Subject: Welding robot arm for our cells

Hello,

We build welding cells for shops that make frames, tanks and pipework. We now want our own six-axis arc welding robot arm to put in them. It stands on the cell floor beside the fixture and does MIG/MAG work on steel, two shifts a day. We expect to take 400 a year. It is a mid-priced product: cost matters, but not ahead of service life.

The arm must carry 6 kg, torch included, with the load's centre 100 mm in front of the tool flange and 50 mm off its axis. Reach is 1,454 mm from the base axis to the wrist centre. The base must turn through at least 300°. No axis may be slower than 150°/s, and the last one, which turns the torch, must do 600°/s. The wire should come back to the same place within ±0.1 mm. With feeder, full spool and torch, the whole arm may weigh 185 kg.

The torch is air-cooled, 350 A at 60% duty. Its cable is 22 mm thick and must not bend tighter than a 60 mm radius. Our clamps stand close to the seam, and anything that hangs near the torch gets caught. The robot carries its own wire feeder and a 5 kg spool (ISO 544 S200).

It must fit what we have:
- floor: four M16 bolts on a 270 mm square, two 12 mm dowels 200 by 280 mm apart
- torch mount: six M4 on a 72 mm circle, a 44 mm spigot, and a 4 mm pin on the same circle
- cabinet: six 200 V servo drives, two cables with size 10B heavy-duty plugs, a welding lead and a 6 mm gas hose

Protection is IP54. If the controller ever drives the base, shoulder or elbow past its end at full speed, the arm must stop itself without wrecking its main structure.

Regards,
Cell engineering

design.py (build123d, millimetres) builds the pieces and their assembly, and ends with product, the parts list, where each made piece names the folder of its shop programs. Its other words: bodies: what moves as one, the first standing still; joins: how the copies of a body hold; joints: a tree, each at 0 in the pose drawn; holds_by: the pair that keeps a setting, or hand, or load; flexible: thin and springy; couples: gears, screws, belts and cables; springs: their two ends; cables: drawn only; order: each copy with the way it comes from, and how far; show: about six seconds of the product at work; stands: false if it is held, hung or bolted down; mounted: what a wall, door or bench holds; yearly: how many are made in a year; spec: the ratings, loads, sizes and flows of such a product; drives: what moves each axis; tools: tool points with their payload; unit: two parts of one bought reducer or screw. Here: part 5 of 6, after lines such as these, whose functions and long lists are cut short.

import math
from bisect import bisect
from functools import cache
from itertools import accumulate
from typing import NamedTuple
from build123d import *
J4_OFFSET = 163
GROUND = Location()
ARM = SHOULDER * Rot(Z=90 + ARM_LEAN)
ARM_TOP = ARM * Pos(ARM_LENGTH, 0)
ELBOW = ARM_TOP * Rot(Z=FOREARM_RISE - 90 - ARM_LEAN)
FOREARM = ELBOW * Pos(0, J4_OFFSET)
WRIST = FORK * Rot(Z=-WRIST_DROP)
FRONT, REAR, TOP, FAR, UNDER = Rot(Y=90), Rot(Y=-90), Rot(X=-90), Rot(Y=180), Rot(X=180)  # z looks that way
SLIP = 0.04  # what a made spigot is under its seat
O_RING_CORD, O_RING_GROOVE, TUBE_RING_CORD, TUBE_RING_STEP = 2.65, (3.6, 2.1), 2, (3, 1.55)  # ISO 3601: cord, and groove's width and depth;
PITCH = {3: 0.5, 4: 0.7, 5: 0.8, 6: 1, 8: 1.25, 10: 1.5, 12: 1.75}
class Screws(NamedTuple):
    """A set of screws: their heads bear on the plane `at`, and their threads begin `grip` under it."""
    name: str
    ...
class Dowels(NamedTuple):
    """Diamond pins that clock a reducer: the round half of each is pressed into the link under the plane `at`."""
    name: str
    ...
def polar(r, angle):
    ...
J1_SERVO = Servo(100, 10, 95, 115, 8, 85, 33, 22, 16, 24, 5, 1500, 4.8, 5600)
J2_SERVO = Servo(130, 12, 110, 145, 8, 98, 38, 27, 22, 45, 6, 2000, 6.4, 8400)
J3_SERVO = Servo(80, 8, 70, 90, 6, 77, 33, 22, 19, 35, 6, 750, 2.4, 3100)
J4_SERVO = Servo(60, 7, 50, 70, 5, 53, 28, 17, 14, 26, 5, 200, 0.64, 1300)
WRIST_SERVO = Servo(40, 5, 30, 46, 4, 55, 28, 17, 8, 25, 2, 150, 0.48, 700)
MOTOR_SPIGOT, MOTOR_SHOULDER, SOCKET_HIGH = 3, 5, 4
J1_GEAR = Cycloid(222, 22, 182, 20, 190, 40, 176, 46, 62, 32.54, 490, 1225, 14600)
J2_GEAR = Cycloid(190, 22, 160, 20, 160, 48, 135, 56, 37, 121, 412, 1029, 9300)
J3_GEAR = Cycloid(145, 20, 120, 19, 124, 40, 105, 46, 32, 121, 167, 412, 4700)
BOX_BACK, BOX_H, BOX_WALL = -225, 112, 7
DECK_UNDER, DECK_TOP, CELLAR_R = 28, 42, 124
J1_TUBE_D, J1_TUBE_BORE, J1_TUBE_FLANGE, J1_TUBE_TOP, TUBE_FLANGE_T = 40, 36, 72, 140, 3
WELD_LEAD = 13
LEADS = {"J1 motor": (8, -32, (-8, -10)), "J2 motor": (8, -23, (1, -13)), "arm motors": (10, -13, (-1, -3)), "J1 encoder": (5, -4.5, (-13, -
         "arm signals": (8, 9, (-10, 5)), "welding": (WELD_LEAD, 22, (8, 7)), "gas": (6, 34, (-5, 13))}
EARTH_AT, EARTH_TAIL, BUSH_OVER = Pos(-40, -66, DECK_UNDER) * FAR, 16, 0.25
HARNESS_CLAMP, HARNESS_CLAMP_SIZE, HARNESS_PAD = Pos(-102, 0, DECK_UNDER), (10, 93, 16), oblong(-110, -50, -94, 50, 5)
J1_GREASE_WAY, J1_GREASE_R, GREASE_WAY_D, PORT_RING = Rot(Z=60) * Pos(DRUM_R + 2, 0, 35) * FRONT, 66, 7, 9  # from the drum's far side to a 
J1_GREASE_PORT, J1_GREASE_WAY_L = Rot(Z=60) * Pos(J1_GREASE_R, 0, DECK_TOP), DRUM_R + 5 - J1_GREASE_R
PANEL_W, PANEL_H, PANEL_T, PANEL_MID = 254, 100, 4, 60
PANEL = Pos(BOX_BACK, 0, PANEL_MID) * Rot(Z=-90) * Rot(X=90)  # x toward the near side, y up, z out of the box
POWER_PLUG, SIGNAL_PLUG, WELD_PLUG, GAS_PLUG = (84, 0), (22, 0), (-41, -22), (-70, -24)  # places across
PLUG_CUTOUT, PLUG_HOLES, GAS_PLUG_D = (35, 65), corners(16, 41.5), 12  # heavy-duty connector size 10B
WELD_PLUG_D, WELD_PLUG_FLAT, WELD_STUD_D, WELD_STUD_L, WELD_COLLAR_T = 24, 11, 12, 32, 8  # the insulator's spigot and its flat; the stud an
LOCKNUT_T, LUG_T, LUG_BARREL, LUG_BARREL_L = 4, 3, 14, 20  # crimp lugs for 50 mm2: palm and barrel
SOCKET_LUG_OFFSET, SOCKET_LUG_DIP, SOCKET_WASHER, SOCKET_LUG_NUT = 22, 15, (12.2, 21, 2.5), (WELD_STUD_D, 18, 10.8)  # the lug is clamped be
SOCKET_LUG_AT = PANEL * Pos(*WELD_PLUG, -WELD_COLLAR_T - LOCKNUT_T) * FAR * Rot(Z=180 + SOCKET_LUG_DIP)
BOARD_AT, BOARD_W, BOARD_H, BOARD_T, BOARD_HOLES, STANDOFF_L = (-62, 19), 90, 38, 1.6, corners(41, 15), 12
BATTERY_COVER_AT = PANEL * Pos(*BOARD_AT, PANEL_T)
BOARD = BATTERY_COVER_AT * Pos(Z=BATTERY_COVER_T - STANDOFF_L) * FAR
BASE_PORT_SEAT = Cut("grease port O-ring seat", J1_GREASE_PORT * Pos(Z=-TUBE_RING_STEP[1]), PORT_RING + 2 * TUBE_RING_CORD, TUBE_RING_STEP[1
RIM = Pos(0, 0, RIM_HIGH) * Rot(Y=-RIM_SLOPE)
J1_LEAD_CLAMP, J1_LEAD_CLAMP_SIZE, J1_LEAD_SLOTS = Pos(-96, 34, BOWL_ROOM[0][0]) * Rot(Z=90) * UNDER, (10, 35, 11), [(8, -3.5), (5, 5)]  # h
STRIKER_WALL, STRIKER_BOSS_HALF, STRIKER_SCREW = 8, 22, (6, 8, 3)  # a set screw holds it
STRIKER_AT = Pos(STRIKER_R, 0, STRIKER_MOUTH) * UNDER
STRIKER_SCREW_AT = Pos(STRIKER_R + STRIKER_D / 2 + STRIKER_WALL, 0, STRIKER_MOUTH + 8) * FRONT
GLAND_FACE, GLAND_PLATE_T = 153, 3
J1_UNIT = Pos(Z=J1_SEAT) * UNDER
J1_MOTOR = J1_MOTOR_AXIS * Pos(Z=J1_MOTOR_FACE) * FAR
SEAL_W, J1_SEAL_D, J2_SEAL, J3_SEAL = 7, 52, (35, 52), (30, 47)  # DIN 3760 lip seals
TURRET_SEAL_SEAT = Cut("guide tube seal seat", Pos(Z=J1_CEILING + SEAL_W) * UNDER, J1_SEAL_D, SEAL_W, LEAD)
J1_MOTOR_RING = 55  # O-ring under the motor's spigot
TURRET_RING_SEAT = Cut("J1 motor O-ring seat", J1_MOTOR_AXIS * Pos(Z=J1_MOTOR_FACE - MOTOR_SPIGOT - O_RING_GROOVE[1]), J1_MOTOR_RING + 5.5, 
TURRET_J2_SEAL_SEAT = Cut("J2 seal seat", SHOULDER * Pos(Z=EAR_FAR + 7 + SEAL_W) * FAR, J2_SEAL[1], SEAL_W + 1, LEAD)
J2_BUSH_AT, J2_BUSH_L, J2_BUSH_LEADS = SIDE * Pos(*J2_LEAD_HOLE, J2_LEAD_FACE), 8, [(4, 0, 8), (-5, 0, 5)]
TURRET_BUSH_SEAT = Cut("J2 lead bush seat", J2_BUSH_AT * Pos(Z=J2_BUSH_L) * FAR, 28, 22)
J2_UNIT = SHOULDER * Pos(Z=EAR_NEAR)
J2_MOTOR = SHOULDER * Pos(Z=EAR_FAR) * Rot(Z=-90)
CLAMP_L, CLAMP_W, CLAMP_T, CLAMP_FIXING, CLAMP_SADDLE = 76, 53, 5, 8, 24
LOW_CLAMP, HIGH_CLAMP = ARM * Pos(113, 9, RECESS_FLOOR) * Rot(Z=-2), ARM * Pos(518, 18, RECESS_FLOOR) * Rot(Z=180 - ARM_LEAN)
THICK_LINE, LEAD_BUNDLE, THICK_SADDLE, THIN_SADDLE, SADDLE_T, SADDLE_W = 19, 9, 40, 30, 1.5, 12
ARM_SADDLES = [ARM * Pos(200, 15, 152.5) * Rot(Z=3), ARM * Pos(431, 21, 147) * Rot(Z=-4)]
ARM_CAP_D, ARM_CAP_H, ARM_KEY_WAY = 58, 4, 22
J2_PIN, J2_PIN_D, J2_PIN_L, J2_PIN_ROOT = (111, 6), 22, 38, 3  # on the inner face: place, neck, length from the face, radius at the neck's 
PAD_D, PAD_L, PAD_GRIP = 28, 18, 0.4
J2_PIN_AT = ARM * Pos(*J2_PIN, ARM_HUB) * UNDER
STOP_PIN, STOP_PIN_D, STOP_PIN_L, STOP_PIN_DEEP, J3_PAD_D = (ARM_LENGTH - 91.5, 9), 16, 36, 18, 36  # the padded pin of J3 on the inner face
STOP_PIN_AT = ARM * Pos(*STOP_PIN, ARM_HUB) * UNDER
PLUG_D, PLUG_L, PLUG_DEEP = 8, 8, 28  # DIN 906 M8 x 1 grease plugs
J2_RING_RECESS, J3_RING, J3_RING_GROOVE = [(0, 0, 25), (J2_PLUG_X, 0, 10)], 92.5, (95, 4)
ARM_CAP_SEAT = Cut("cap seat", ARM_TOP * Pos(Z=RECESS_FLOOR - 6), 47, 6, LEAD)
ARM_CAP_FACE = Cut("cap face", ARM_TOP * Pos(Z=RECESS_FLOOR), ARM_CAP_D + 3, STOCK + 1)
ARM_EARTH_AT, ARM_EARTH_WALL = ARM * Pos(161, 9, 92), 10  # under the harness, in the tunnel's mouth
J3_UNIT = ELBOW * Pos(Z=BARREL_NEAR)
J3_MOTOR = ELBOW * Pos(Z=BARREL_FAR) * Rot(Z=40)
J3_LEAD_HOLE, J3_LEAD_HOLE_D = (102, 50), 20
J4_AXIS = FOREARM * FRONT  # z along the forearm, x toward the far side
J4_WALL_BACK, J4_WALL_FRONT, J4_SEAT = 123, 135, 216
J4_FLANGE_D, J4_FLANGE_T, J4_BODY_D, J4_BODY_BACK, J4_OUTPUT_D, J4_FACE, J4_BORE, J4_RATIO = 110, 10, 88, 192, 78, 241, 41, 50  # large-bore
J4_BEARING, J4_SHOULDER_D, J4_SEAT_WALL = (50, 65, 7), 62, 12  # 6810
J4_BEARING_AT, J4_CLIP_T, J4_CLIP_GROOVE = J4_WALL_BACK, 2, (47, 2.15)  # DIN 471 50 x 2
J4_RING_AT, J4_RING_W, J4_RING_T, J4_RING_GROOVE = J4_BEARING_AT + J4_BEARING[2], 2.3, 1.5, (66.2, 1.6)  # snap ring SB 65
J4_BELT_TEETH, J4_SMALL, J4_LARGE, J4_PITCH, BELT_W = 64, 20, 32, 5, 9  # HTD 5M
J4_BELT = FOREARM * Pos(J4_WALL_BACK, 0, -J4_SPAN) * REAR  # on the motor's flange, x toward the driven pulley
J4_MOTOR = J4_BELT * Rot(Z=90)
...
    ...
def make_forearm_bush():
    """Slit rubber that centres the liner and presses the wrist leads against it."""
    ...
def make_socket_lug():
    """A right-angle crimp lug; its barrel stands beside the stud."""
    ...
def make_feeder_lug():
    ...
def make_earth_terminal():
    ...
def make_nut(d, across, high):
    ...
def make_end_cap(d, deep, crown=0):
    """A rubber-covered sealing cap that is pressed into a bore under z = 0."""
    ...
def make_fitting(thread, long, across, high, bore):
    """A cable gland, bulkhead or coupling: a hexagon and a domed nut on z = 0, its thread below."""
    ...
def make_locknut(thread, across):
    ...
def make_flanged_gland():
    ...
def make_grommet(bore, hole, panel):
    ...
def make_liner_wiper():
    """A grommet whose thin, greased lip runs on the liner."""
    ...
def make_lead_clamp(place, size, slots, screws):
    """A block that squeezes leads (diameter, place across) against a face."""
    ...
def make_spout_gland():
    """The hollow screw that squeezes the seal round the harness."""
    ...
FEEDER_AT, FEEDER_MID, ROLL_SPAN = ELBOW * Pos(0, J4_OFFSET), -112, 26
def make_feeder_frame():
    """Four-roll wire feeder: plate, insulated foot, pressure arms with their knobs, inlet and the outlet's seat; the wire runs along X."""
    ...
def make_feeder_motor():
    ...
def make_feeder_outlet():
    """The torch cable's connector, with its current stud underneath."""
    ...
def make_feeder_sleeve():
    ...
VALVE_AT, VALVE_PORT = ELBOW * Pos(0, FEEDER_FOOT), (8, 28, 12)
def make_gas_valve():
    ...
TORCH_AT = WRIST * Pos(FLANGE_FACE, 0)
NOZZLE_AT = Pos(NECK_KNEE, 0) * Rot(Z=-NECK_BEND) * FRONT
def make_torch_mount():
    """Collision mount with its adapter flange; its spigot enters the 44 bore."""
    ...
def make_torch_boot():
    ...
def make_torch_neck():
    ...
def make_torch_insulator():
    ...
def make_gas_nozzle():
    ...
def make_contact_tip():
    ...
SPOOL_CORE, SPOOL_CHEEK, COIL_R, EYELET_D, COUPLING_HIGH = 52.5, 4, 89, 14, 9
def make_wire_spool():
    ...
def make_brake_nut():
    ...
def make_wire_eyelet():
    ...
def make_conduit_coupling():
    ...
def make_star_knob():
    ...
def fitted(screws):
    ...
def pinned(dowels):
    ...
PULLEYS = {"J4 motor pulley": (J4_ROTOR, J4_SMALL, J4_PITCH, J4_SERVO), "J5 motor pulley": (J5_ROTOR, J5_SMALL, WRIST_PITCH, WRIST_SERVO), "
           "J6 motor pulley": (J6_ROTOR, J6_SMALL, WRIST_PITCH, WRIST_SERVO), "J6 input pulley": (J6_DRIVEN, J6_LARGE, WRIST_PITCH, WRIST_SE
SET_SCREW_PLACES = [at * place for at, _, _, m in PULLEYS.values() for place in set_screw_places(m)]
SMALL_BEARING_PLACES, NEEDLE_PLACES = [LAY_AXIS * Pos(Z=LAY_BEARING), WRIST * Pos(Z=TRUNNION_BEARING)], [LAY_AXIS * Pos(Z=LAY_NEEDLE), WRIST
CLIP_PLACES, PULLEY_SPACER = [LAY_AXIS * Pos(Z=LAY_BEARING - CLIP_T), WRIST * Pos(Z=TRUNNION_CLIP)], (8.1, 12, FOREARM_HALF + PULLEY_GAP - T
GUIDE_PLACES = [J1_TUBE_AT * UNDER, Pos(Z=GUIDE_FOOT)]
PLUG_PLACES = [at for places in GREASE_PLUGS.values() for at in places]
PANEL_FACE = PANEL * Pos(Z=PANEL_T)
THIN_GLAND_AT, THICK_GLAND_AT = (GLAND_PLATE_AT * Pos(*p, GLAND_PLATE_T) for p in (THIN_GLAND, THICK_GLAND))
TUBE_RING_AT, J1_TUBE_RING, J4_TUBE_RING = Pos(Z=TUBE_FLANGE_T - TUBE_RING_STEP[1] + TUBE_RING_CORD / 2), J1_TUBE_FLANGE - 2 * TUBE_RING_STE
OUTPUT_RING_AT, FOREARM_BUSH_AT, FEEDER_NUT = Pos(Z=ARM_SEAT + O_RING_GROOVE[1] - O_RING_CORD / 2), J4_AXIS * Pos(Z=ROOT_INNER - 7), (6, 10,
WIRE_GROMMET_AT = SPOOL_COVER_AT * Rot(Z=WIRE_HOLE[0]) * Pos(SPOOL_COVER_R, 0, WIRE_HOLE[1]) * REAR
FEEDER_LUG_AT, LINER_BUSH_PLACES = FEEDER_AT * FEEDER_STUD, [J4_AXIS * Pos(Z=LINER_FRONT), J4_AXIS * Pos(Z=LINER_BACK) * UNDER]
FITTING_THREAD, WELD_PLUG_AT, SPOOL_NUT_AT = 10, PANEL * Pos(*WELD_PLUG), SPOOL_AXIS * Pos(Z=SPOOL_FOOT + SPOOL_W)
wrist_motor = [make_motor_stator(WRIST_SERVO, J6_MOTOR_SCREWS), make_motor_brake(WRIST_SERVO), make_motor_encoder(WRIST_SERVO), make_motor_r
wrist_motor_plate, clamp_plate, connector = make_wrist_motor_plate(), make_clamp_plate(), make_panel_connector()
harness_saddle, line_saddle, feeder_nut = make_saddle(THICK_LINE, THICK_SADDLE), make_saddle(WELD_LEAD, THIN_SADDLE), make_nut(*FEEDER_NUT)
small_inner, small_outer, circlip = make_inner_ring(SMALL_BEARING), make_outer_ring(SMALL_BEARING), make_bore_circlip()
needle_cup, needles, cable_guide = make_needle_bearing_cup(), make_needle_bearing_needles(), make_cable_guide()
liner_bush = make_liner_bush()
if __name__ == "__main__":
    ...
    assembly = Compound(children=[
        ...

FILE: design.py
        WELD_PLUG_AT * Pos(Z=-WELD_COLLAR_T) * make_locknut(WELD_STUD_D, 19),  # Socket nut-1
        SOCKET_LUG_AT * make_socket_lug(),  # Socket lug-1
        SOCKET_LUG_AT * Pos(Z=LUG_T) * make_ring(*SOCKET_WASHER),  # Socket lug washer-1

        SOCKET_LUG_AT * Pos(Z=LUG_T + SOCKET_WASHER[2]) * Rot(Z=30) * make_nut(*SOCKET_LUG_NUT),  # Socket lug nut-1
        PANEL_FACE * Pos(*GAS_PLUG) * make_fitting(GAS_PLUG_D, FITTING_THREAD, 14, 18, 6),  # Gas bulkhead-1
        PANEL * Pos(*GAS_PLUG) * make_locknut(GAS_PLUG_D, 15),  # Bulkhead nut-1
        BATTERY_COVER_AT * make_battery_cover(),  # Battery cover-1
        *fitted(BATTERY_SCREWS),  # Battery cover screw
        *[BOARD * Pos(*p, -STANDOFF_L) * make_ring(3, STANDOFF_D, STANDOFF_L) for p in BOARD_HOLES],  # Standoff
        BOARD * make_battery_board(),  # Battery board-1
        *fitted(BOARD_SCREWS),  # Board screw
        HARNESS_CLAMP * make_lead_clamp(HARNESS_CLAMP, HARNESS_CLAMP_SIZE, [lead[:2] for lead in LEADS.values()], HARNESS_SCREWS),  # Harness clamp-1
        *fitted(HARNESS_SCREWS),  # Harness clamp screw
        J1_TUBE_AT * make_j1_guide_tube(),  # J1 guide tube-1
        J1_TUBE_AT * TUBE_RING_AT * make_o_ring(J1_TUBE_RING, TUBE_RING_CORD),  # J1 tube O-ring-1
        *[at * make_earth_terminal() for at in (EARTH_AT, ARM_EARTH_AT)],  # Earth terminal
        *fitted(EARTH_SCREW),  # Earth screw
        *fitted(ARM_EARTH_SCREW),  # Arm earth screw
        BASE_PORT_SEAT.at * Pos(Z=TUBE_RING_CORD / 2) * make_o_ring(PORT_RING, TUBE_RING_CORD),  # Grease port O-ring-1
        TURRET_RING_SEAT.at * Pos(Z=O_RING_CORD / 2) * make_o_ring(J1_MOTOR_RING),  # J1 motor O-ring-1
        *[at * cable_guide for at in GUIDE_PLACES],  # Cable guide
        J1_LEAD_CLAMP * make_lead_clamp(J1_LEAD_CLAMP, J1_LEAD_CLAMP_SIZE, J1_LEAD_SLOTS, J1_LEAD_SCREWS),  # J1 lead clamp-1
        *fitted(J1_LEAD_SCREWS),  # J1 lead clamp screw
        J1_UNIT * make_cycloid_carrier(J1_GEAR, J1_UNIT, J1_CARRIER_DOWEL, J1_CARRIER, port=J1_GREASE_PORT),  # J1 reducer carrier-1
        *fitted(J1_CARRIER),  # J1 carrier screw
        *pinned(J1_CARRIER_DOWEL),  # J1 carrier dowel
        J1_UNIT * make_cycloid_case(J1_GEAR, J1_UNIT, J1_CASE, J1_CASE_DOWEL),  # J1 reducer case-1
        *fitted(J1_CASE),  # J1 case screw
        *pinned(J1_CASE_DOWEL),  # J1 case dowel
        J1_UNIT * Pos(Z=-J1_GEAR.deep / 2) * make_o_ring(spigot_ring(J1_GEAR)),  # J1 O-ring-1
        J1_UNIT * make_j1_input_sleeve(),  # J1 reducer input-1
        J1_WHEEL_AT * make_j1_centre_wheel(),  # J1 centre wheel-1
        *fitted(J1_WHEEL_SCREWS),  # J1 wheel screw
        GROUND * make_turret(),  # Turret-1
        STRIKER_AT * make_j1_stop_pin(),  # J1 stop pin-1
        STRIKER_SCREW_AT * Pos(Z=-SLIP / 2) * make_socket_plug(*STRIKER_SCREW),  # Stop pin screw-1
        TURRET_SEAL_SEAT.at * make_lip_seal(J1_TUBE_D, J1_SEAL_D, SEAL_W),  # J1 seal-1
        J1_MOTOR * make_motor_stator(J1_SERVO, J1_MOTOR_SCREWS),  # J1 motor stator-1
        J1_MOTOR * make_motor_brake(J1_SERVO),  # J1 motor brake-1
        J1_MOTOR * make_motor_encoder(J1_SERVO),  # J1 motor encoder-1
        J1_ROTOR * make_motor_rotor(J1_SERVO),  # J1 motor rotor-1
        *fitted(J1_MOTOR_SCREWS),  # J1 motor screw
        J1_ROTOR * Pos(Z=MOTOR_SHOULDER) * make_j1_pinion(),  # J1 pinion-1
        J1_END_SCREW.at * Pos(Z=-2) * make_ring(5.3, J1_WASHER_D, 2),  # J1 pinion washer-1
        *fitted(J1_END_SCREW),  # J1 pinion screw
        RIM * make_dust_cover(),  # Dust cover-1
        *fitted(COVER_SCREWS),  # Dust cover screw
        GLAND_PLATE_AT * make_gland_plate(),  # Gland plate-1
        *fitted(GLAND_PLATE_SCREWS),  # Gland plate screw
        THIN_GLAND_AT * make_fitting(THIN_GLAND_D, FITTING_THREAD, 27, 22, WELD_LEAD),  # Welding line gland-1
        THIN_GLAND_AT * Pos(Z=-GLAND_PLATE_T) * make_locknut(THIN_GLAND_D, 30),  # Gland nut-1
        THICK_GLAND_AT * make_flanged_gland(),  # Flanged gland-1
        *fitted(THICK_GLAND_SCREWS),  # Flanged gland screw
        J2_BUSH_AT * make_lead_bush(TURRET_BUSH_SEAT.shape, J2_BUSH_L, *J2_BUSH_LEADS),  # J2 lead bush-1
        ZERO_PLATE_AT * make_zero_plate(),  # Zero plate-1
        *fitted(ZERO_SCREWS),  # Zero plate screw
        J2_UNIT * make_cycloid_case(J2_GEAR, J2_UNIT, J2_CASE, J2_FLANGE_HOLES),  # J2 reducer case-1
        *fitted(J2_CASE),  # J2 case screw
        *pinned(J2_CASE_DOWEL),  # J2 case dowel
        J2_UNIT * Pos(Z=-J2_GEAR.deep / 2) * make_o_ring(spigot_ring(J2_GEAR)),  # J2 O-ring-1
        J2_UNIT * make_cycloid_carrier(J2_GEAR, J2_UNIT, J2_OUTPUT_DOWEL, J2_LARGE, J2_SMALL),  # J2 reducer carrier-1
        J2_MOTOR * make_input_gear(J2_SERVO, J2_SEAL[0], J2_END_SCREW, J2_MOTOR),  # J2 reducer input-1
        *fitted(J2_END_SCREW),  # J2 input screw
        TURRET_J2_SEAL_SEAT.at * Pos(Z=SEAL_W) * UNDER * make_lip_seal(*J2_SEAL, SEAL_W),  # J2 seal-1
        J2_MOTOR * make_motor_stator(J2_SERVO, J2_MOTOR_SCREWS),  # J2 motor stator-1
        J2_MOTOR * make_motor_brake(J2_SERVO),  # J2 motor brake-1
        J2_MOTOR * make_motor_encoder(J2_SERVO),  # J2 motor encoder-1
        J2_MOTOR * make_motor_rotor(J2_SERVO),  # J2 motor rotor-1
        *fitted(J2_MOTOR_SCREWS),  # J2 motor screw
        ARM * make_upper_arm(),  # Upper arm-1
        *fitted(J2_LARGE),  # J2 output screw M8
        *fitted(J2_SMALL),  # J2 output screw M6
        *pinned(J2_OUTPUT_DOWEL),  # J2 output dowel
        J2_PIN_AT * make_j2_stop_pin(),  # J2 stop pin-1
        J2_PIN_AT * Pos(Z=J2_PIN_L - PAD_L) * make_ring(J2_PIN_D - PAD_GRIP, PAD_D, PAD_L),  # Stop pad-1
        STOP_PIN_AT * Pos(Z=-STOP_PIN_DEEP) * make_ring(0, STOP_PIN_D, STOP_PIN_L),  # Stop pin-1
        STOP_PIN_AT * make_ring(STOP_PIN_D - PAD_GRIP, J3_PAD_D, STOP_PIN_L - STOP_PIN_DEEP),  # J3 stop pad-1
        ARM * OUTPUT_RING_AT * make_j2_output_ring(),  # J2 output O-ring-1
        ARM_TOP * OUTPUT_RING_AT * make_o_ring(J3_RING),  # J3 output O-ring-1
        *[s.at * Pos(Z=-SEAL_WASHER[2]) * make_ring(*SEAL_WASHER) for s in (J2_END_SCREW, J3_END_SCREW)],  # Sealing washer
        ARM_CAP_FACE.at * make_end_cap(ARM_CAP_SEAT.shape, ARM_CAP_SEAT.depth, ARM_CAP_D),  # Arm cap-1
        *[at * clamp_plate for at in (LOW_CLAMP, HIGH_CLAMP)],  # Clamp plate
        *fitted(CLAMP_SCREWS[0]),  # Lower clamp screw
        *fitted(CLAMP_SCREWS[1]),  # Upper clamp screw
        *[at * Pos(x, 0, CLAMP_T) * harness_saddle for at in (LOW_CLAMP, HIGH_CLAMP) for x in (-CLAMP_SADDLE, CLAMP_SADDLE)],  # Harness saddle
        *fitted(THICK_SADDLE_SCREWS[0]),  # Lower harness screw
        *fitted(THICK_SADDLE_SCREWS[1]),  # Upper harness screw
        *[at * line_saddle for at in ARM_SADDLES],  # Line saddle
        *fitted(THIN_SADDLE_SCREWS[0]),  # Lower saddle screw
        *fitted(THIN_SADDLE_SCREWS[1]),  # Upper saddle screw
        *[at * make_socket_plug(PLUG_D, PLUG_L, 4) for at in PLUG_PLACES],  # Grease plug
        J3_UNIT * make_cycloid_carrier(J3_GEAR, J3_UNIT, J3_CARRIER_DOWEL, J3_CARRIER, through=True),  # J3 reducer carrier-1
        *fitted(J3_CARRIER),  # J3 carrier screw
        *pinned(J3_CARRIER_DOWEL),  # J3 carrier dowel
        J3_UNIT * make_cycloid_case(J3_GEAR, J3_UNIT, J3_CASE, J3_CASE_DOWEL, threaded=True),  # J3 reducer case-1
        *fitted(J3_CASE),  # J3 case screw
        *pinned(J3_CASE_DOWEL),  # J3 case dowel
        J3_UNIT * Pos(Z=-J3_GEAR.deep / 2) * make_o_ring(spigot_ring(J3_GEAR)),  # J3 O-ring-1
        J3_MOTOR * make_input_gear(J3_SERVO, J3_SEAL[0], J3_END_SCREW, J3_MOTOR),  # J3 reducer input-1
        *fitted(J3_END_SCREW),  # J3 input screw
        ELBOW_SEAL_SEAT.at * Pos(Z=SEAL_W) * UNDER * make_lip_seal(*J3_SEAL, SEAL_W),  # J3 seal-1
        J3_MOTOR * make_motor_stator(J3_SERVO, J3_MOTOR_SCREWS),  # J3 motor stator-1
        J3_MOTOR * make_motor_brake(J3_SERVO),  # J3 motor brake-1
        J3_MOTOR * make_motor_encoder(J3_SERVO),  # J3 motor encoder-1
        J3_MOTOR * make_motor_rotor(J3_SERVO),  # J3 motor rotor-1
        *fitted(J3_MOTOR_SCREWS),  # J3 motor screw
        ELBOW * make_elbow_housing(),  # Elbow housing-1
        J3_BUSH_AT * make_lead_bush(ELBOW_BUSH_SEAT.shape, J3_BUSH_L, *J3_BUSH_LEADS),  # J3 lead bush-1
        LEAD_SADDLE * make_saddle(LEAD_BUNDLE, THIN_SADDLE),  # Lead saddle-1
        *fitted(LEAD_SADDLE_SCREWS),  # Lead saddle screw
        SIDE_COVER_AT * make_side_cover(),  # Side cover-1
        *fitted(SIDE_COVER_SCREWS),  # Side cover screw
        SPOUT_SEAL_SEAT.at * make_ring(THICK_LINE - 0.4, SPOUT_SEAL_D, SPOUT_SEAL_L),  # Spout seal-1
        SPOUT * make_spout_gland(),  # Spout gland-1
        HATCH_AT * make_hatch_cover(),  # Hatch cover-1
        *fitted(HATCH_SCREWS),  # Hatch screw
        REAR_COVER_AT * make_rear_cover(),  # Rear cover-1
        *fitted(REAR_COVER_SCREWS),  # Rear cover screw
        REAR_COVER_AT * make_liner_wiper(),  # Torch cable grommet-1
        REAR_GLANDS[0] * make_fitting(16, 8, 18, 12, 10),  # Feeder lead gland-1
        REAR_GLANDS[1] * make_fitting(16, 8, 18, 10, 0),  # Blind gland-1
        J4_MOTOR * make_j4_motor_plate(),  # J4 motor plate-1
        *fitted(J4_PLATE_SCREWS),  # J4 plate screw
        J4_STATOR * make_motor_stator(J4_SERVO, J4_MOTOR_SCREWS),  # J4 motor stator-1
        J4_STATOR * make_motor_brake(J4_SERVO),  # J4 motor brake-1
        J4_STATOR * make_motor_encoder(J4_SERVO),  # J4 motor encoder-1
        J4_ROTOR * make_motor_rotor(J4_SERVO),  # J4 motor rotor-1
        *fitted(J4_MOTOR_SCREWS),  # J4 motor screw
        J4_ROTOR * make_pulley(J4_SMALL, J4_PITCH, J4_SERVO),  # J4 motor pulley-1
        J4_BELT * make_belt(J4_BELT_TEETH, J4_SMALL, J4_LARGE, J4_PITCH),  # J4 belt-1
        J4_SHAFT * make_j4_pulley_shaft(),  # J4 pulley shaft-1
        *fitted(J4_INPUT),  # J4 input screw
        J4_AXIS * Pos(Z=J4_BEARING_AT) * make_thin_inner_ring(J4_BEARING),  # J4 bearing inner ring-1
        J4_AXIS * Pos(Z=J4_BEARING_AT) * make_thin_outer_ring(J4_BEARING),  # J4 bearing outer ring-1
        J4_UNIT_INPUT * make_j4_wave_generator(),  # J4 wave generator-1
        J4_UNIT * make_j4_housing(),  # J4 reducer case-1
        *fitted(J4_CASE),  # J4 case screw
        *pinned(J4_CASE_DOWEL),  # J4 case dowel
        J4_UNIT * make_j4_output(),  # J4 reducer output-1
        *fitted(J4_OUTPUT),  # J4 output screw
        *pinned(J4_OUTPUT_DOWEL),  # J4 output dowel
        J4_TUBE_AT * make_j4_guide_tube(),  # J4 guide tube-1
        J4_TUBE_AT * TUBE_RING_AT * make_o_ring(J4_TUBE_RING, TUBE_RING_CORD),  # J4 tube O-ring-1
        J4_AXIS * make_j4_lead_guard(),  # J4 lead guard-1
        J4_AXIS * Pos(Z=J4_BEARING_AT - J4_CLIP_T) * make_circlip(J4_CLIP_GROOVE[0], 57, J4_CLIP_T),  # J4 circlip-1
        J4_AXIS * Pos(Z=J4_RING_AT) * make_circlip(J4_RING_GROOVE[0] - 2 * J4_RING_W, J4_RING_GROOVE[0], J4_RING_T),  # J4 snap ring-1
        FOREARM_BUSH_AT * make_forearm_bush(),  # Forearm bush-1
        FOREARM * make_forearm(),  # Forearm-1
        *[at * make_socket_plug(*ACCESS_PLUG) for at in ACCESS_PLUGS],  # Access plug
        J4_AXIS * make_torch_cable_liner(),  # Torch cable liner-1

        LINER_PLATE_AT * make_liner_plate(),  # Liner plate-1
        *fitted(LINER_SCREWS),  # Liner plate screw
        *[at * liner_bush for at in LINER_BUSH_PLACES],  # Liner bush
        COVER_PLACES[1] * make_near_cover(),  # Near cover-1
        *fitted(FOREARM_COVER_SCREWS[0]),  # Near cover screw
        COVER_PLACES[-1] * make_far_cover(),  # Far cover-1
        *fitted(FOREARM_COVER_SCREWS[1]),  # Far cover screw
        *[at * wrist_motor_plate for at in (J5_MOTOR, J6_MOTOR)],  # Wrist motor plate
        *fitted(WRIST_PLATE_SCREWS[1]),  # J5 plate screw
        *fitted(WRIST_PLATE_SCREWS[0]),  # J6 plate screw
        *[at * wrist_motor[0] for at in (J5_MOTOR, J6_MOTOR)],  # Wrist motor stator
        *[at * wrist_motor[1] for at in (J5_MOTOR, J6_MOTOR)],  # Wrist motor brake
        *[at * wrist_motor[2] for at in (J5_MOTOR, J6_MOTOR)],  # Wrist motor encoder
        *[at * wrist_motor[3] for at in (J5_ROTOR, J6_ROTOR)],  # Wrist motor rotor
        *fitted(J5_MOTOR_SCREWS),  # J5 motor screw
        *fitted(J6_MOTOR_SCREWS),  # J6 motor screw
        J5_ROTOR * make_pulley(J5_SMALL, WRIST_PITCH, WRIST_SERVO),  # J5 motor pulley-1
        J5_DRIVEN * make_pulley(J5_LARGE, WRIST_PITCH, WRIST_SERVO),  # J5 input pulley-1
        J6_ROTOR * make_pulley(J6_SMALL, WRIST_PITCH, WRIST_SERVO),  # J6 motor pulley-1
        J6_DRIVEN * make_pulley(J6_LARGE, WRIST_PITCH, WRIST_SERVO),  # J6 input pulley-1
        *[at * make_socket_plug(*SET_SCREW) for at in SET_SCREW_PLACES],  # Set screw
        J5_BELT * make_belt(J5_BELT_TEETH, J5_SMALL, J5_LARGE, WRIST_PITCH),  # J5 belt-1
        J6_BELT * make_belt(J6_BELT_TEETH, J6_SMALL, J6_LARGE, WRIST_PITCH),  # J6 belt-1
        J5_DRIVEN * make_j5_wave_generator(),  # J5 wave generator-1
        FAR_PRONG * make_j5_housing(),  # J5 reducer case-1
        *fitted(PRONG_SCREWS[1]),  # J5 case screw
        *pinned(J5_CASE_DOWEL),  # J5 case dowel
        FAR_PRONG * make_j5_output(),  # J5 reducer output-1
        *fitted(J5_OUTPUT),  # J5 output screw
        *pinned(J5_OUTPUT_DOWEL),  # J5 output dowel
        NEAR_PRONG * make_bearing_carrier(),  # Bearing carrier-1
        NEAR_PRONG * Pos(Z=CARRIER_TOP) * UNDER * make_lip_seal(*J5_SEAL),  # J5 seal-1
        *fitted(PRONG_SCREWS[0]),  # Carrier screw
        WRIST * Pos(Z=CARRIER_FOOT) * make_thin_inner_ring(FORK_BEARING),  # Fork bearing inner ring-1
        WRIST * Pos(Z=CARRIER_FOOT) * make_thin_outer_ring(FORK_BEARING),  # Fork bearing outer ring-1
        WRIST * Pos(Z=CARRIER_FOOT + FORK_BEARING[2]) * make_wave_washer(),  # Wave washer-1
        WRIST * make_wrist_body(),  # Wrist body-1
        WRIST_NEAR_FACE.at * make_bevel_shim(),  # Bevel shim-1
        WRIST * make_trunnion(),  # Trunnion-1
        *fitted(TRUNNION_SCREWS),  # Trunnion screw
        *[at * small_inner for at in SMALL_BEARING_PLACES],  # Small bearing inner ring
        *[at * small_outer for at in SMALL_BEARING_PLACES],  # Small bearing outer ring
        *[at * needle_cup for at in NEEDLE_PLACES],  # Needle bearing cup
        *[at * needles for at in NEEDLE_PLACES],  # Needle bearing cage
        *[at * circlip for at in CLIP_PLACES],  # Circlip
        WRIST * Pos(Z=TRUNNION_CLIP) * make_ring(*PULLEY_SPACER),  # Pulley spacer-1
        PULLEY_KEY_AT * make_pulley_key(),  # Pulley key-1
        BEVEL_PINION_AT * make_bevel_pinion(),  # Bevel pinion-1
        LAY_SHAFT_AT * make_bevel_wheel(),  # Bevel wheel-1
        *fitted(BEVEL_SCREW),  # Bevel screw
        LAY_SHAFT_AT * make_j6_pinion_shaft(),  # J6 pinion shaft-1
        LAY_AXIS * Pos(Z=END_CAP_AT) * UNDER * make_end_cap(END_CAP_D, 4),  # Wrist cap-1
        J6_AXIS * Pos(Z=J6_SEAL_AT) * make_lip_seal(*J6_SEAL),  # J6 seal-1
        J6_AXIS * make_j6_wheel(),  # J6 wheel-1
        J6_AXIS * make_j6_outer_ring(),  # J6 bearing outer ring-1
        *fitted(J6_RING),  # J6 bearing screw
        J6_AXIS * make_j6_inner_ring(),  # J6 bearing inner ring-1
        J6_AXIS * make_tool_flange(),  # Tool flange-1
        *fitted(FLANGE_SCREWS),  # Flange screw
        J6_AXIS * Pos(*TORCH_DOWEL, FLANGE_FACE - 4.5) * make_dowel(TORCH_DOWEL_D, TORCH_DOWEL_L),  # Torch dowel-1
        TORCH_AT * make_torch_mount(),  # Torch mount-1
        *fitted(TORCH_SCREWS),  # Torch screw
        TORCH_AT * make_torch_boot(),  # Torch boot-1
        TORCH_AT * make_torch_neck(),  # Torch neck-1
        TORCH_AT * NOZZLE_AT * make_torch_insulator(),  # Torch insulator-1
        TORCH_AT * NOZZLE_AT * make_gas_nozzle(),  # Gas nozzle-1
        TORCH_AT * NOZZLE_AT * make_contact_tip(),  # Contact tip-1
        ELBOW * make_feeder_bracket(),  # Feeder bracket-1
        *fitted(BRACKET_SCREWS),  # Feeder bracket screw
        VALVE_AT * make_gas_valve(),  # Gas valve-1
        *fitted(VALVE_SCREWS),  # Valve screw
        FEEDER_AT * make_feeder_frame(),  # Feeder frame-1
        *fitted(FEEDER_SCREWS),  # Feeder screw
        *[at * feeder_nut for at in FEEDER_SCREWS.places(below=FEEDER_SCREWS.grip + FEEDER_NUT[2])],  # Feeder nut
        FEEDER_AT * make_feeder_motor(),  # Feeder motor-1
        FEEDER_AT * make_feeder_outlet(),  # Feeder outlet-1
        FEEDER_LUG_AT * make_feeder_lug(),  # Feeder lug-1
        FEEDER_LUG_AT * Pos(Z=LUG_T) * make_ring(*FEEDER_WASHER),  # Feeder lug washer-1
        FEEDER_LUG_AT * Pos(Z=LUG_T + FEEDER_WASHER[2]) * Rot(Z=30) * make_nut(*FEEDER_LUG_NUT),  # Feeder lug nut-1
        FEEDER_AT * make_feeder_sleeve(),  # Feeder sleeve-1
        SPOOL_MOUNT * make_spool_bracket(),  # Spool bracket-1
        *fitted(SPOOL_BRACKET_SCREWS),  # Spool bracket screw
        SPOOL_MOUNT * make_hub_plate(),  # Hub plate-1
        SPOOL_AXIS * make_spool_back_plate(),  # Spool back plate-1
        SPOOL_AXIS * Pos(0, COVER_PIN_R) * make_dowel(COVER_PIN_D, COVER_PIN_L),  # Cover pin-1
        SPOOL_AXIS * make_spool_hub(),  # Spool hub-1
        *fitted(HUB_SCREWS),  # Spool hub screw
        SPOOL_AXIS * Pos(Z=FELT_AT) * make_ring(HUB_D + 1, HUB_FLANGE, FELT_T),  # Brake felt-1
        SPOOL_AXIS * make_spool_carrier(),  # Spool carrier-1
        *fitted(DRIVE_SCREW),  # Spool drive screw
        SPOOL_NUT_AT * make_nut(SPOOL_CARRIER_D, *SPOOL_NUT),  # Spool nut-1
        SPOOL_AXIS * Pos(Z=SPOOL_CARRIER_END) * make_ring(*BRAKE_WASHER),  # Brake washer-1
        SPOOL_AXIS * Pos(Z=SPRING_AT) * make_brake_spring(),  # Brake spring-1
        SPOOL_AXIS * Pos(Z=SPRING_AT + SPRING_FITTED) * make_brake_nut(),  # Brake nut-1
        SPOOL_AXIS * Pos(Z=SPOOL_FOOT) * make_wire_spool(),  # Wire spool-1
        SPOOL_AXIS * Pos(Z=SPOOL_FOOT + SPOOL_CHEEK) * make_ring(2 * SPOOL_CORE, 2 * COIL_R, SPOOL_W - 2 * SPOOL_CHEEK),  # Welding wire-1
        SPOOL_COVER_AT * make_spool_cover(),  # Spool cover-1
        WIRE_GROMMET_AT * make_grommet(EYELET_D - 0.4, WIRE_HOLE_D, SPOOL_COVER_T + 0.5),  # Wire grommet-1
        WIRE_GROMMET_AT * make_wire_eyelet(),  # Wire eyelet-1
        SPOOL_KNOB.at * make_star_knob(),  # Spool knob-1
        COUPLING * make_conduit_coupling(),  # Conduit coupling-1
        COUPLING * Pos(Z=-SPOOL_T) * make_locknut(COUPLING_D, 22),  # Coupling nut-1
    ])


# ---------------------------------------------------------------- product
def spot(at, *point):
    return [round(v, 2) for v in (at * Pos(*point)).position] if point else [round(v, 2) for v in at.position]


def way(at, *direction):
    return [round(v, 5) for v in (at * Pos(*(direction or (0, 0, 1)))).position - at.position]


def copies(*items):
    """Names of copies: a set of screws or dowels gives all of its own, and a plain name its first."""
    return [name for item in items for name in ([f"{item.name}-{k + 1}" for k in range(len(item.spots))] if isinstance(item, (Screws, Dowels)) else [item if item[-1].isdigit() and "-" in item[-3:] else f"{item}-1"])]


def numbered(name, *numbers):
    return [f"{name}-{k}" for k in numbers]


def thread(d, pitch, at, depth, male=False):
    return {"male": male, "d": d, "pitch": pitch, "from": spot(at), "to": spot(at, 0, 0, -depth)}


def threads(piece, *sets, through=0):
    return [thread(s.d, PITCH[s.d], at, through or thread_depth(s)) for s in sets for at in s.places(piece, s.grip)]


def made(name, material, finish, tapped=None):
    return {name: {"folder": name.lower().replace(" ", "_"), "material": material, "finish": finish, **({"threads": tapped} if tapped else {})}}


def bought(name, what, finish, material, grams, tapped=None):
    return {name: {"bought": what, "finish": finish, "material": material, "grams": round(grams, 1), **({"threads": tapped} if tapped else {})}}


def servo_pieces(name, m, option=""):
    what = f"AC servo motor 200 V {m.watts} W {m.torque} Nm, top speed 4500 rpm, frame {m.frame}, keyed shaft, 24 V holding brake, 23-bit absolute encoder{option}"
    shaft = [thread(m.key, PITCH[m.key], Pos(Z=m.reach), 15)] if m.frame >= END_SCREW_FRAME else None
    return {**bought(f"{name} stator", what, BLACK, "steel", 0.55 * m.grams), **bought(f"{name} brake", what, BLACK, "steel", 0.2 * m.grams),
            **bought(f"{name} encoder", what, "black plastic", "aluminium", 0.05 * m.grams), **bought(f"{name} rotor", what, "steel", "steel", 0.2 * m.grams, shaft)}


def cycloid_pieces(name, g, case=None, carrier=None, sleeve=None):
    what = f"cycloidal reducer {g.ratio}:1, {g.rated} Nm, with main bearings and input gear"
    return {**bought(f"{name} reducer case", what, BLUE, "steel", 0.4 * g.grams, case), **bought(f"{name} reducer carrier", what, "steel", "steel", 0.55 * g.grams, carrier),
            **bought(f"{name} reducer input", what, "steel", "steel", 0.05 * g.grams, sleeve),
            f"{name} O-ring": {"bought": f"ORING {spigot_ring(g):g}x{O_RING_CORD}", "material": "rubber NBR"}}


def seal_piece(name, shaft, outside, width):
    return bought(name, f"radial lip seal DIN 3760 A {shaft} x {outside} x {width}, nbr", "black rubber", "rubber NBR", outside * width / 20)


def fitting_pieces(name, what, finish, d, pitch, long, grams, nut=None):
    male = bought(name, what, finish, "brass", grams, [thread(d, pitch, GROUND, long, male=True)])
    return {**male, **bought(nut, f"lock nut M{d} x {pitch}", finish, "brass", d * d / 70, [thread(d, pitch, GROUND, LOCKNUT_T)])} if nut else male


def dowel_piece(s):
    return bought(s.name, f"hardened and ground diamond dowel pin {s.d} x {s.length}, press-fit shank {s.d + DIAMOND_PRESS:g}, head {s.d - SLIP:g}", "steel", "steel", s.d**2 * s.length / 185)


def belt_piece(name, teeth, pitch):
    return {name: {"bought": f"timing belt round-tooth {pitch} mm, {BELT_W} wide, endless, {teeth * pitch} long, {teeth} teeth", "finish": "black rubber", "material": "rubber", "grams": 15, "flexible": True}}


def motor(name, k=1):
    return [f"{name} {part}-{k}" for part in ("stator", "brake", "encoder")]


def bearing(name, k=1):
    return [f"{name} inner ring-{k}", f"{name} outer ring-{k}"]


def hinge(name, on, moves, at, span=None):
    return {"name": name, "type": "hinge", "on": on, "moves": moves, "at": spot(at), "axis": way(at), **({"range": span} if span else {})}


def put(at, travel, *items):
    return {"put": copies(*items) if items[0][0] != "@" else list(items), "from": way(at), "travel": travel}


def first(*items):
    return {"put": copies(*items)}


def screw_in(*sets):
    return [put(s.at, s.length + 2, s) for s in sets]


def laid_on(name):
    return {"put": copies(name), "in_place": "wound"}


def group(name, at, travel, *steps):
    return [{"group": name, "steps": list(steps)}, put(at, travel, f"@{name}")]


def set_screws(name):
    k = 2 * list(PULLEYS).index(name)
    return numbered("Set screw", k + 1, k + 2)


def pulley_steps(name):
    at, _, _, m = PULLEYS[name]
    return [put(at, 30, name), *[put(at * place, 30, screw) for place, screw in zip(set_screw_places(m), set_screws(name))]]


def needle_bearing(k):
    return [f"Needle bearing {part}-{k}" for part in ("cup", "cage")]


def cable(d, *runs, finish="black rubber"):
    """Each run is a body, a frame and points in it; a point heads from the one before to the one after, unless three more numbers give its heading."""
    points = [(link, Vector(spot(at, *p[:3])), Vector(way(at, *p[3:])) if p[3:] else None) for link, at, *run in runs for p in run]
    through = []
    for k, (link, point, heading) in enumerate(points):
        steps = [(b[1] - a[1]) / (b[1] - a[1]).length ** 2 for a, b in zip(points[max(k - 1, 0):k + 1], points[max(k, 1):k + 2])]
        through.append([link, list(point), [round(v, 3) for v in (sum(steps, Vector()) if heading is None else heading).normalized()]])
    return {"d": d, "finish": finish, "through": through}


BLUE, BLACK, IRON, DUCTILE, LIGHT, MILD, GEAR_STEEL = "#2f7cf2 paint", "black paint", "cast iron", "ductile iron EN-GJS-500-7", "aluminium A356", "mild steel S235", "case-hardening steel 16MnCr5"
SCREW_SETS = [s for value in list(globals().values()) for s in (value if isinstance(value, list) else [value]) if isinstance(s, Screws) and s is not SPOOL_KNOB]
J4_REDUCER, J5_REDUCER = f"strain wave reducer size 25, {J4_RATIO}:1, bore {J4_BORE}, with crossed roller bearing", f"strain wave reducer size 17, {J5_RATIO}:1, with input shaft and crossed roller bearing"
J6_RACE = f"bolted crossed roller bearing {J6_BEARING_BORE} x {2 * WRIST_R} x {J6_BEARING_T}, sealed"
NEEDLES, J4_RACE, FORK_RACE = "drawn cup needle bearing HK1010, 10 x 14 x 10", "sealed ball bearing 6810, 50 x 65 x 7", "sealed ball bearing 6806, 30 x 42 x 7"
FEEDER, TORCH, SPOOL = "MIG feed unit with gear motor 24 V 80 W", "air-cooled MIG robot torch 350 A with collision mount", "spool of welding wire 1.2 mm, 5 kg, ISO 544 S200"
TORCH_PIECES = ["Torch mount", "Torch boot", "Torch neck", "Torch insulator", "Gas nozzle", "Contact tip"]
FEEDER_PIECES = ["Feeder frame", "Feeder motor", "Feeder outlet", "Feeder sleeve"]
BRANCH = (-24, 26, -20, -0.2, 0, -1)  # where the feeder's lead fans out
FAN_HIGH, ARCH_HIGH, ARCH_R, INNER_ARCH_R = 195, 231, 42, 33  # the loops of the leads over the guide tube
# Each lead's lowest point under the J1 carrier screws, and the height at which it stands upright in the tube
SAGS = {"J1 motor": (-46, -17, 9, 45), "J2 motor": (-24, -17, 18, 43), "arm motors": (-33, -6, 13, 45), "J1 encoder": (-50, 3, 8, 43), "J2 encoder": (-29, -4, 8, 41),
        "arm signals": (-42, 6, 16, 45), "welding": (-34, 14, 12, 54), "gas": (-50, 34, 8, 43)}
SPOUT_LANES = {"J3 motor": (-3.6, 0.2), "J3 encoder": (-3, -5.7), "J4 motor": (0.9, 2.5), "J4 encoder": (0.1, 6.4), "gas": (5.4, 0.4), "feeder": (3.9, 5.1), "earth": (-5.9, -3.7),
               "wrist": [(0.8, -2.2), (4.5, -4.6), (0.9, -6.3), (-3.7, 5.2)]}  # the harness's eleven leads lie within 17
MAIN_AXES = ["J1", "J2", "J3", "J4", "J5", "J6"]
HALF_SEAM = [(-10, 2, -55, 16, 7, 130), (-15, -9, -46, 21, -2, 93), (-15, -20, -34, 19, -11, 65), (-12, -30, -21, 13, -20, 43), (-6, -36, -12, 7, -26, 21), (0, -39, -9, 0, -28, 0)]
SEAM = HALF_SEAM + [(-a, b, c, -d, e, -f) for a, b, c, d, e, f in HALF_SEAM[-2::-1]]


def through_j1(lead):
    """Through the harness clamp and up the guide tube."""
    (d, across, (x, y)), (*sag, upright) = LEADS[lead], SAGS[lead]
    clamp = "base", HARNESS_CLAMP, *[(end * HARNESS_CLAMP_SIZE[0] / 2, across, -d / 2, 1, 0, 0) for end in (-1, 1)]
    return clamp, ("base", GROUND, (*sag, 1, (y - across) / 70, 0), (x, y, upright, 0, 0, 1)), ("turret", GROUND, (x, y, FAN_HIGH, 0, 0, 1))


def from_panel(lead, plug, back=-14):
    """From a connector through the box, and on through J1."""
    d, across, _ = LEADS[lead]
    y0, z0, held = -plug[0], PANEL_MID + plug[1], DECK_UNDER - d / 2
    slant = (across - y0) / 110
    box = "base", GROUND, (BOX_BACK - back, y0, z0, 1, slant, (24 - z0) / 70), (-146, across - 22 * slant, held + (z0 - held) / 10, 1, slant, (held - z0) / 150)
    return d, box, *through_j1(lead)


def arch(lead, r):
    """A loop toward the rear, in which the lead takes up J1's turn."""
    x, y = LEADS[lead][2]
    return "turret", GROUND, (x, y, ARCH_HIGH, 0, 0, 1), (-r, y, ARCH_HIGH + r + x, -1, 0, 0), (-2 * r - x, y, ARCH_HIGH, 0, 0, -1)


def to_gland(lead, at, place, deep):
    x, y = LEADS[lead][2]
    return [arch(lead, ARCH_R), ("turret", GROUND, (-2 * ARCH_R - x, -ARCH_R, ARCH_HIGH - ARCH_R - y, 0, -1, 0)), ("turret", at, (*place, -26, 0, 0, 1), (*place, -deep, 0, 0, 1))]


def to_j1_motor(lead, slot):
    d, across = J1_LEAD_SLOTS[slot]
    return [arch(lead, INNER_ARCH_R), ("turret", J1_LEAD_CLAMP, (-5, across, -d / 2, 1, 0, 0), (5, across, -d / 2, 1, 0, 0))]


def into(link, socket):
    return link, socket, (0, 0, 0, 0, 0, -1)


def through_bush(lead):
    return "turret", J2_BUSH_AT, (*lead[:2], 50, 0, 0, -1), (*lead[:2], -10, 0, 0, -1)


def through_saddle(at):
    return "upper arm", at, (-6, 0, WELD_LEAD / 2, 1, 0, 0), (6, 0, WELD_LEAD / 2, 1, 0, 0)


def from_spout(lane):
    return "elbow", SPOUT, (*lane, -SPOUT_SEAL_SEAT.depth, 0, 0, -1)


def to_j3(lane, x, *run):
    return [from_spout(lane), ("elbow", ELBOW, (142 + x, 138, 88, 0, 0, -1), (146 + x, 138, 26, 0, 0, -1), (143 + x, 115, 0, -1, -2, 0), (111 + x, 68, 0, -1, -2, 0),
                               (J3_LEAD_HOLE[0] + x, J3_LEAD_HOLE[1], -20, 0, 0, -1), (J3_LEAD_HOLE[0] + x, J3_LEAD_HOLE[1], -36, 0, 0, -1), *run)]

def to_j4(lane, x, *run):
    """Over the J4 shaft and the motor, to the hatch."""
    return [from_spout(lane), ("elbow", ELBOW, (160 + 2 * x, 152 - 4 * x, 100), (166 + x, 190, 54), (166 + x, 203, 10, 0, 0, -1), (166 + x, 203, -40, 0, 0, -1), *run)]


def to_wrist(k, *run):
    """Through the saddle, round the liner in a flat coil that winds up as J4 turns, and between liner and guide tube."""
    lane, front, outer = WRIST_LANES[k], 1 if k % 2 == 0 else -1, 1 if k < 2 else -1
    gap, start, last = WRIST_LEAD / 2 + 0.1, 20, lane + (720 if outer > 0 else 360) - 150
    steps = round((last - start) / COIL_STEP)
    turns = [start + (last - start) * i / steps for i in range(steps + 1)]
    coil = [(COIL_AT + front * gap, *polar(COIL_OUTER + outer * gap - COIL_PITCH * (a - start) / 360, a)[::-1], 0, *polar(1, a + 93)[::-1]) for a in turns]
    (z, y), held = polar(LANE_R, lane), (front * gap, COIL_OUTER + outer * gap - 40)
    mouth = (J4_TUBE_BACK + 1, *polar(LANE_R, lane - 55)[::-1], 0.8, *polar(1, lane + 35)[::-1])
    return [from_spout(SPOUT_LANES["wrist"][k]), ("elbow", ELBOW, (150 + 2 * outer, 150 + 2.5 * front, 98), (156 + 2 * outer, J4_OFFSET + front * gap, 66)),
            ("elbow", LEAD_SADDLE, (8, *held, -1, 0, 0), (-32, *held, -1, 0, 0)), ("elbow", FOREARM, *coil, mouth, (J4_WALL_BACK, y, z, 1, 0, 0)), ("forearm", FOREARM, (258, y, z, 1, 0, 0), *run)]


def on_socket(at, socket, *heading):
    """An angled plug's lead ends across the socket's mouth."""
    return *spot(at.inverse() * socket, 0, 0, 2), *heading


UP_TO_SPOUT = [("upper arm", ARM, (320, 20, 119, 1, 0.02, 0)), ("upper arm", HIGH_CLAMP, (34, 0, CLAMP_T + THICK_LINE / 2, -1, 0, 0), (-32, 0, CLAMP_T + THICK_LINE / 2, -1, 0, 0)),
               ("upper arm", ARM, (622, -30, 168)), ("elbow", SPOUT, (0, 0, 8, 0, 0, -1))]  # the harness's way from the arm's tunnel

product = {
    "name": "Six-axis arc welding robot, 6 kg, 1454 mm",
    "yearly": 400,
    "pieces": {
        **made("Base", IRON, BLUE), **made("Turret", DUCTILE, BLUE), **made("Upper arm", DUCTILE, BLUE), **made("Elbow housing", LIGHT, BLUE), **made("Forearm", LIGHT, BLUE),
        **made("Wrist body", LIGHT, BLUE), **made("Dust cover", LIGHT, BLACK), **made("Side cover", LIGHT, BLUE), **made("Near cover", LIGHT, BLUE), **made("Far cover", LIGHT, BLUE),
        **made("J1 guide tube", "aluminium 6061-T6", "aluminium"),
        **made("J4 guide tube", "aluminium 6061-T6", "aluminium", [thread(J4_TUBE_D, GUARD_PITCH, J4_TUBE_AT.inverse() * J4_AXIS * Pos(Z=J4_TUBE_BACK) * UNDER, GUARD_THREAD_L + GUARD_PITCH, male=True)]),
        **made("J4 lead guard", "aluminium 6061-T6", "aluminium", [thread(J4_TUBE_D, GUARD_PITCH, Pos(Z=GUARD_FRONT), GUARD_THREAD_L)]),
        **made("Torch cable liner", "stainless steel 304", "stainless steel"), **made("Liner plate", "stainless steel 304", "stainless steel"), **made("J1 stop pin", MILD, BLUE), **made("J2 stop pin", MILD, BLUE),
        **made("J1 centre wheel", GEAR_STEEL, "steel"), **made("J1 pinion", GEAR_STEEL, "steel"), **made("J6 pinion shaft", GEAR_STEEL, "steel"), **made("J6 wheel", "alloy steel 42CrMo4", "steel"),
        **made("J4 pulley shaft", "aluminium 7075-T6", "aluminium"), **made("Trunnion", "steel C45", "steel"), **made("Bearing carrier", "aluminium 7075-T6", "aluminium"),
        **made("Tool flange", "steel C45", "blackened steel"), **made("Spool hub", "aluminium 6061-T6", "aluminium"), **made("Spool cover", "aluminium 1050-H14", "#8e8e90 paint"),
        **made("Floor plate", "steel DC01", "zinc steel"), **made("Connector plate", MILD, "#9a9a9c paint"), **made("Gland plate", MILD, BLACK), **made("Zero plate", "stainless steel 304", "stainless steel"),
        **made("Clamp plate", MILD, BLACK), **made("Rear cover", "aluminium 5052-H32", BLUE), **made("J4 motor plate", MILD, "zinc steel"), **made("Wrist motor plate", MILD, "zinc steel"),
        **made("Bevel shim", "stainless steel 304", "stainless steel"), **made("Hub plate", MILD, BLACK), **made("Feeder bracket", MILD, BLACK), **made("Spool bracket", MILD, BLACK),
        **made("Hatch cover", "aluminium 5052-H32", BLUE), **made("Battery cover", MILD, "#9a9a9c paint"), **made("Spool back plate", "steel DC01", BLACK),
        **made("Spool carrier", "acetal (POM)", "black plastic"), **made("Brake spring", "spring steel", "steel"), **made("Battery board", "FR4", "green plastic"),
        **servo_pieces("J1 motor", J1_SERVO, ", with shaft seal"), **servo_pieces("J2 motor", J2_SERVO), **servo_pieces("J3 motor", J3_SERVO), **servo_pieces("J4 motor", J4_SERVO), **servo_pieces("Wrist motor", WRIST_SERVO),
        **cycloid_pieces("J1", J1_GEAR, carrier=threads(J1_UNIT, J1_CARRIER), sleeve=threads(J1_UNIT, J1_WHEEL_SCREWS)),
        **cycloid_pieces("J2", J2_GEAR, carrier=threads(J2_UNIT, J2_LARGE, J2_SMALL)), **cycloid_pieces("J3", J3_GEAR, case=threads(J3_UNIT, J3_CASE)),
        **bought("J4 reducer case", J4_REDUCER, "steel", "steel", 900), **bought("J4 reducer output", J4_REDUCER, "steel", "steel", 500, threads(J4_UNIT, J4_OUTPUT)),
        **bought("J4 wave generator", J4_REDUCER, "steel", "steel", 200, threads(J4_UNIT_INPUT, J4_INPUT, through=7)),
        **bought("J5 reducer case", J5_REDUCER, "steel", "steel", 340), **bought("J5 reducer output", J5_REDUCER, "steel", "steel", 240, threads(FAR_PRONG, J5_OUTPUT)),
        **bought("J5 wave generator", J5_REDUCER, "steel", "steel", 100),
        **bought("J6 bearing outer ring", J6_RACE, BLUE, "steel", 190), **bought("J6 bearing inner ring", J6_RACE, "steel", "steel", 120),
        **bought("J4 bearing inner ring", J4_RACE, "steel", "steel", 20), **bought("J4 bearing outer ring", J4_RACE, "steel", "steel", 32),
        **{f"Small bearing {ring} ring": {"bought": "BEARING 608"} for ring in ("inner", "outer")},
        **bought("Fork bearing inner ring", FORK_RACE, "steel", "steel", 9), **bought("Fork bearing outer ring", FORK_RACE, "steel", "steel", 15),
        **bought("Needle bearing cup", NEEDLES, "steel", "case-hardened sheet steel", 2.2), **bought("Needle bearing cage", NEEDLES, "steel", "steel", 1.8),
        "Wave washer": {"bought": "wave spring washer for a 42 bearing, 41.6 x 35 x 0.5, 75 N", "finish": "blackened steel", "material": "spring steel", "grams": 1.6, "flexible": True},
        **bought("Bevel pinion", f"hardened and lapped bevel pinion with ground shaft, module {BEVEL_MODULE}, {BEVEL_PINION_TEETH} teeth", "steel", "steel", 30),
        **bought("Bevel wheel", f"hardened and lapped bevel gear, module {BEVEL_MODULE}, {BEVEL_WHEEL_TEETH} teeth", "steel", "steel", 17),
        **{key: value for name, (_, teeth, pitch, m) in PULLEYS.items() for key, value in
           bought(name, f"timing pulley HTD {pitch}M, {teeth} teeth, for {BELT_W} belt, bore {m.shaft} with keyway", "aluminium", "aluminium", (teeth * pitch) ** 2 / 350,
                  [thread(SET_SCREW[0], PITCH[SET_SCREW[0]], at, SET_SCREW[1]) for at in set_screw_places(m)]).items()},
        **belt_piece("J4 belt", J4_BELT_TEETH, J4_PITCH), **belt_piece("J5 belt", J5_BELT_TEETH, WRIST_PITCH), **belt_piece("J6 belt", J6_BELT_TEETH, WRIST_PITCH),
        **seal_piece("J1 seal", J1_TUBE_D, J1_SEAL_D, SEAL_W), **seal_piece("J2 seal", *J2_SEAL, SEAL_W), **seal_piece("J3 seal", *J3_SEAL, SEAL_W), **seal_piece("J5 seal", *J5_SEAL), **seal_piece("J6 seal", *J6_SEAL),
        **bought("Arm cap", "sealing cap 47 with rim, nbr", BLUE, "rubber NBR", 22), **bought("Wrist cap", f"sealing cap {END_CAP_D} x 4, nbr", "black rubber", "rubber NBR", 3),
        **bought("Grease plug", "taper screw plug DIN906 M8x1, steel, hexagon socket 4", "brass", "steel", 2, [thread(PLUG_D, 1, GROUND, PLUG_L, male=True)]),
        "Circlip": {"bought": "bore circlip DIN 472 22 x 1, groove 23 x 1.1", "finish": "blackened steel", "material": "spring steel", "grams": 1, "flexible": True},
        **bought("Pulley key", f"parallel key DIN 6885 A {WRIST_SERVO.key} x {WRIST_SERVO.key} x {PULLEY_KEY_L}", "steel", "steel", 0.4),
        **bought("J1 pinion washer", "mudguard washer 5.3 x 20 x 2", "zinc steel", "steel", 5), **bought("Stop pad", f"polyurethane sleeve 92 Shore A for a {J2_PIN_D} pin, {PAD_D} x {PAD_L}", "black rubber", "TPU", 5),
        **bought("J3 stop pad", f"polyurethane buffer sleeve 92 Shore A for a 16 pin, {J3_PAD_D} x 18", "black rubber", "TPU", 18), "Stop pin screw": {"bought": f"ISO4026 M{STRIKER_SCREW[0]}x{STRIKER_SCREW[1]}"},
        **bought("Access plug", "taper screw plug DIN906 M10x1, steel, hexagon socket 5", "zinc steel", "steel", 4, [thread(ACCESS_PLUG[0], 1, GROUND, ACCESS_PLUG[1], male=True)]),
        **bought("Liner bush", f"nylon push-on end bush for a {LINER_D} conduit, rounded", "black plastic", "PA6", 2),
        **bought("Stop pin", f"hardened dowel pin {STOP_PIN_D} m6 x {STOP_PIN_L}, steel, ISO 8734", "steel", "steel", 57), **bought("Pulley spacer", "steel spacer 8 x 12 x 3.5", "steel", "steel", 1.7),
        **bought("Sealing washer", "copper sealing ring DIN 7603 A 6 x 10 x 1", "copper", "copper", 0.4), **bought("Earth terminal", "crimp ring terminal M5, 4 mm2", "nickel", "copper", 2),
        **{name: {"bought": f"ORING {bore:g}x{cord}", "material": "rubber NBR"} for name, bore, cord in
           (("J1 tube O-ring", J1_TUBE_RING, TUBE_RING_CORD), ("J4 tube O-ring", J4_TUBE_RING, TUBE_RING_CORD), ("J1 motor O-ring", J1_MOTOR_RING, O_RING_CORD), ("J3 output O-ring", J3_RING, O_RING_CORD),
            ("Grease port O-ring", PORT_RING, TUBE_RING_CORD))},
        **bought("J2 output O-ring", "nbr O-ring of 2.65 cord and 60 bore, laid in its recess", "black rubber", "rubber NBR", 2), "Feeder nut": {"bought": "ISO4032 M6", "finish": "zinc steel"},
        "J4 circlip": {"bought": "shaft circlip DIN 471 50 x 2, groove 47 x 2.15", "finish": "blackened steel", "material": "spring steel", "grams": 10, "flexible": True},
        "J4 snap ring": {"bought": "snap ring for bores SB 65, 2.3 x 1.5, groove 66.2 x 1.6", "finish": "blackened steel", "material": "spring steel", "grams": 5, "flexible": True},
        **bought("Forearm bush", "slit multi-cable grommet 44", "black rubber", "rubber", 7), **bought("Wire grommet", "rubber grommet for a 20 mm hole, 2 mm panel", "black rubber", "rubber", 2),
        **bought("Panel connector", "heavy-duty connector size 10B, bulkhead housing with keyed insert", "#a4a4a6 paint", "aluminium", 190),
        **bought("Welding current socket", "welding current panel socket 400 A, core with M12 stud", "brass", "brass", 42, [thread(WELD_STUD_D, FINE_PITCH, Pos(Z=-WELD_COLLAR_T + 4), WELD_STUD_L - 4, male=True)]),
        **bought("Socket insulator", "keyed insulating body for a 400 A panel socket", "black plastic", "PA6-GF30", 13), **bought("Socket collar", "insulating collar for a 400 A panel socket", "black plastic", "PA6-GF30", 5),
        **bought("Socket nut", f"lock nut M{WELD_STUD_D} x {FINE_PITCH}", "brass", "brass", 6, [thread(WELD_STUD_D, FINE_PITCH, GROUND, LOCKNUT_T)]),
        **bought("Socket lug", "right-angle copper crimp lug 50 mm2, M12, tinned, with heat-shrink sleeve", "nickel", "copper", 32), **bought("Socket lug washer", "spring washer for M12, 12.2 x 21 x 2.5", "zinc steel", "spring steel", 4),
        **bought("Socket lug nut", f"hexagon nut ISO 8673 M{WELD_STUD_D} x {FINE_PITCH}, brass", "brass", "brass", 16, [thread(WELD_STUD_D, FINE_PITCH, Pos(Z=SOCKET_LUG_NUT[2]), SOCKET_LUG_NUT[2])]),
        **bought("Feeder lug", "copper crimp lug 50 mm2, M8, tinned, with heat-shrink sleeve", "black rubber", "copper", 26), **bought("Feeder lug washer", "spring washer for M8, 8.2 x 14.8 x 2", "zinc steel", "spring steel", 2),
        "Feeder lug nut": {"bought": f"ISO4032 M{FEEDER_STUD_D}", "finish": "zinc steel"},
        **fitting_pieces("Spout gland", "gland pressure screw M25 x 1.5, for cables of 16 to 19.5 mm", "nickel", *SPOUT_GLAND, SPOUT_GLAND_L, 12), **bought("Spout seal", "gland sealing insert for a 19 cable, nbr", "black rubber", "rubber NBR", 2.5),
        **fitting_pieces("Gas bulkhead", "bulkhead push-in fitting for 6 mm tube", "nickel", GAS_PLUG_D, 1, FITTING_THREAD, 20, "Bulkhead nut"),
        **fitting_pieces("Welding line gland", "brass cable gland M25 for cables of 9 to 17 mm, with silicone insert", "nickel", THIN_GLAND_D, 1.5, FITTING_THREAD, 60, "Gland nut"),
        **fitting_pieces("Conduit coupling", "wire conduit bulkhead coupling M16 with insulating liner", "nickel", COUPLING_D, 1.5, 12, 60, "Coupling nut"),
        **fitting_pieces("Feeder lead gland", "low cable gland M16", BLACK, 16, 1.5, 8, 15), **fitting_pieces("Blind gland", "blind plug M16", BLACK, 16, 1.5, 8, 15),
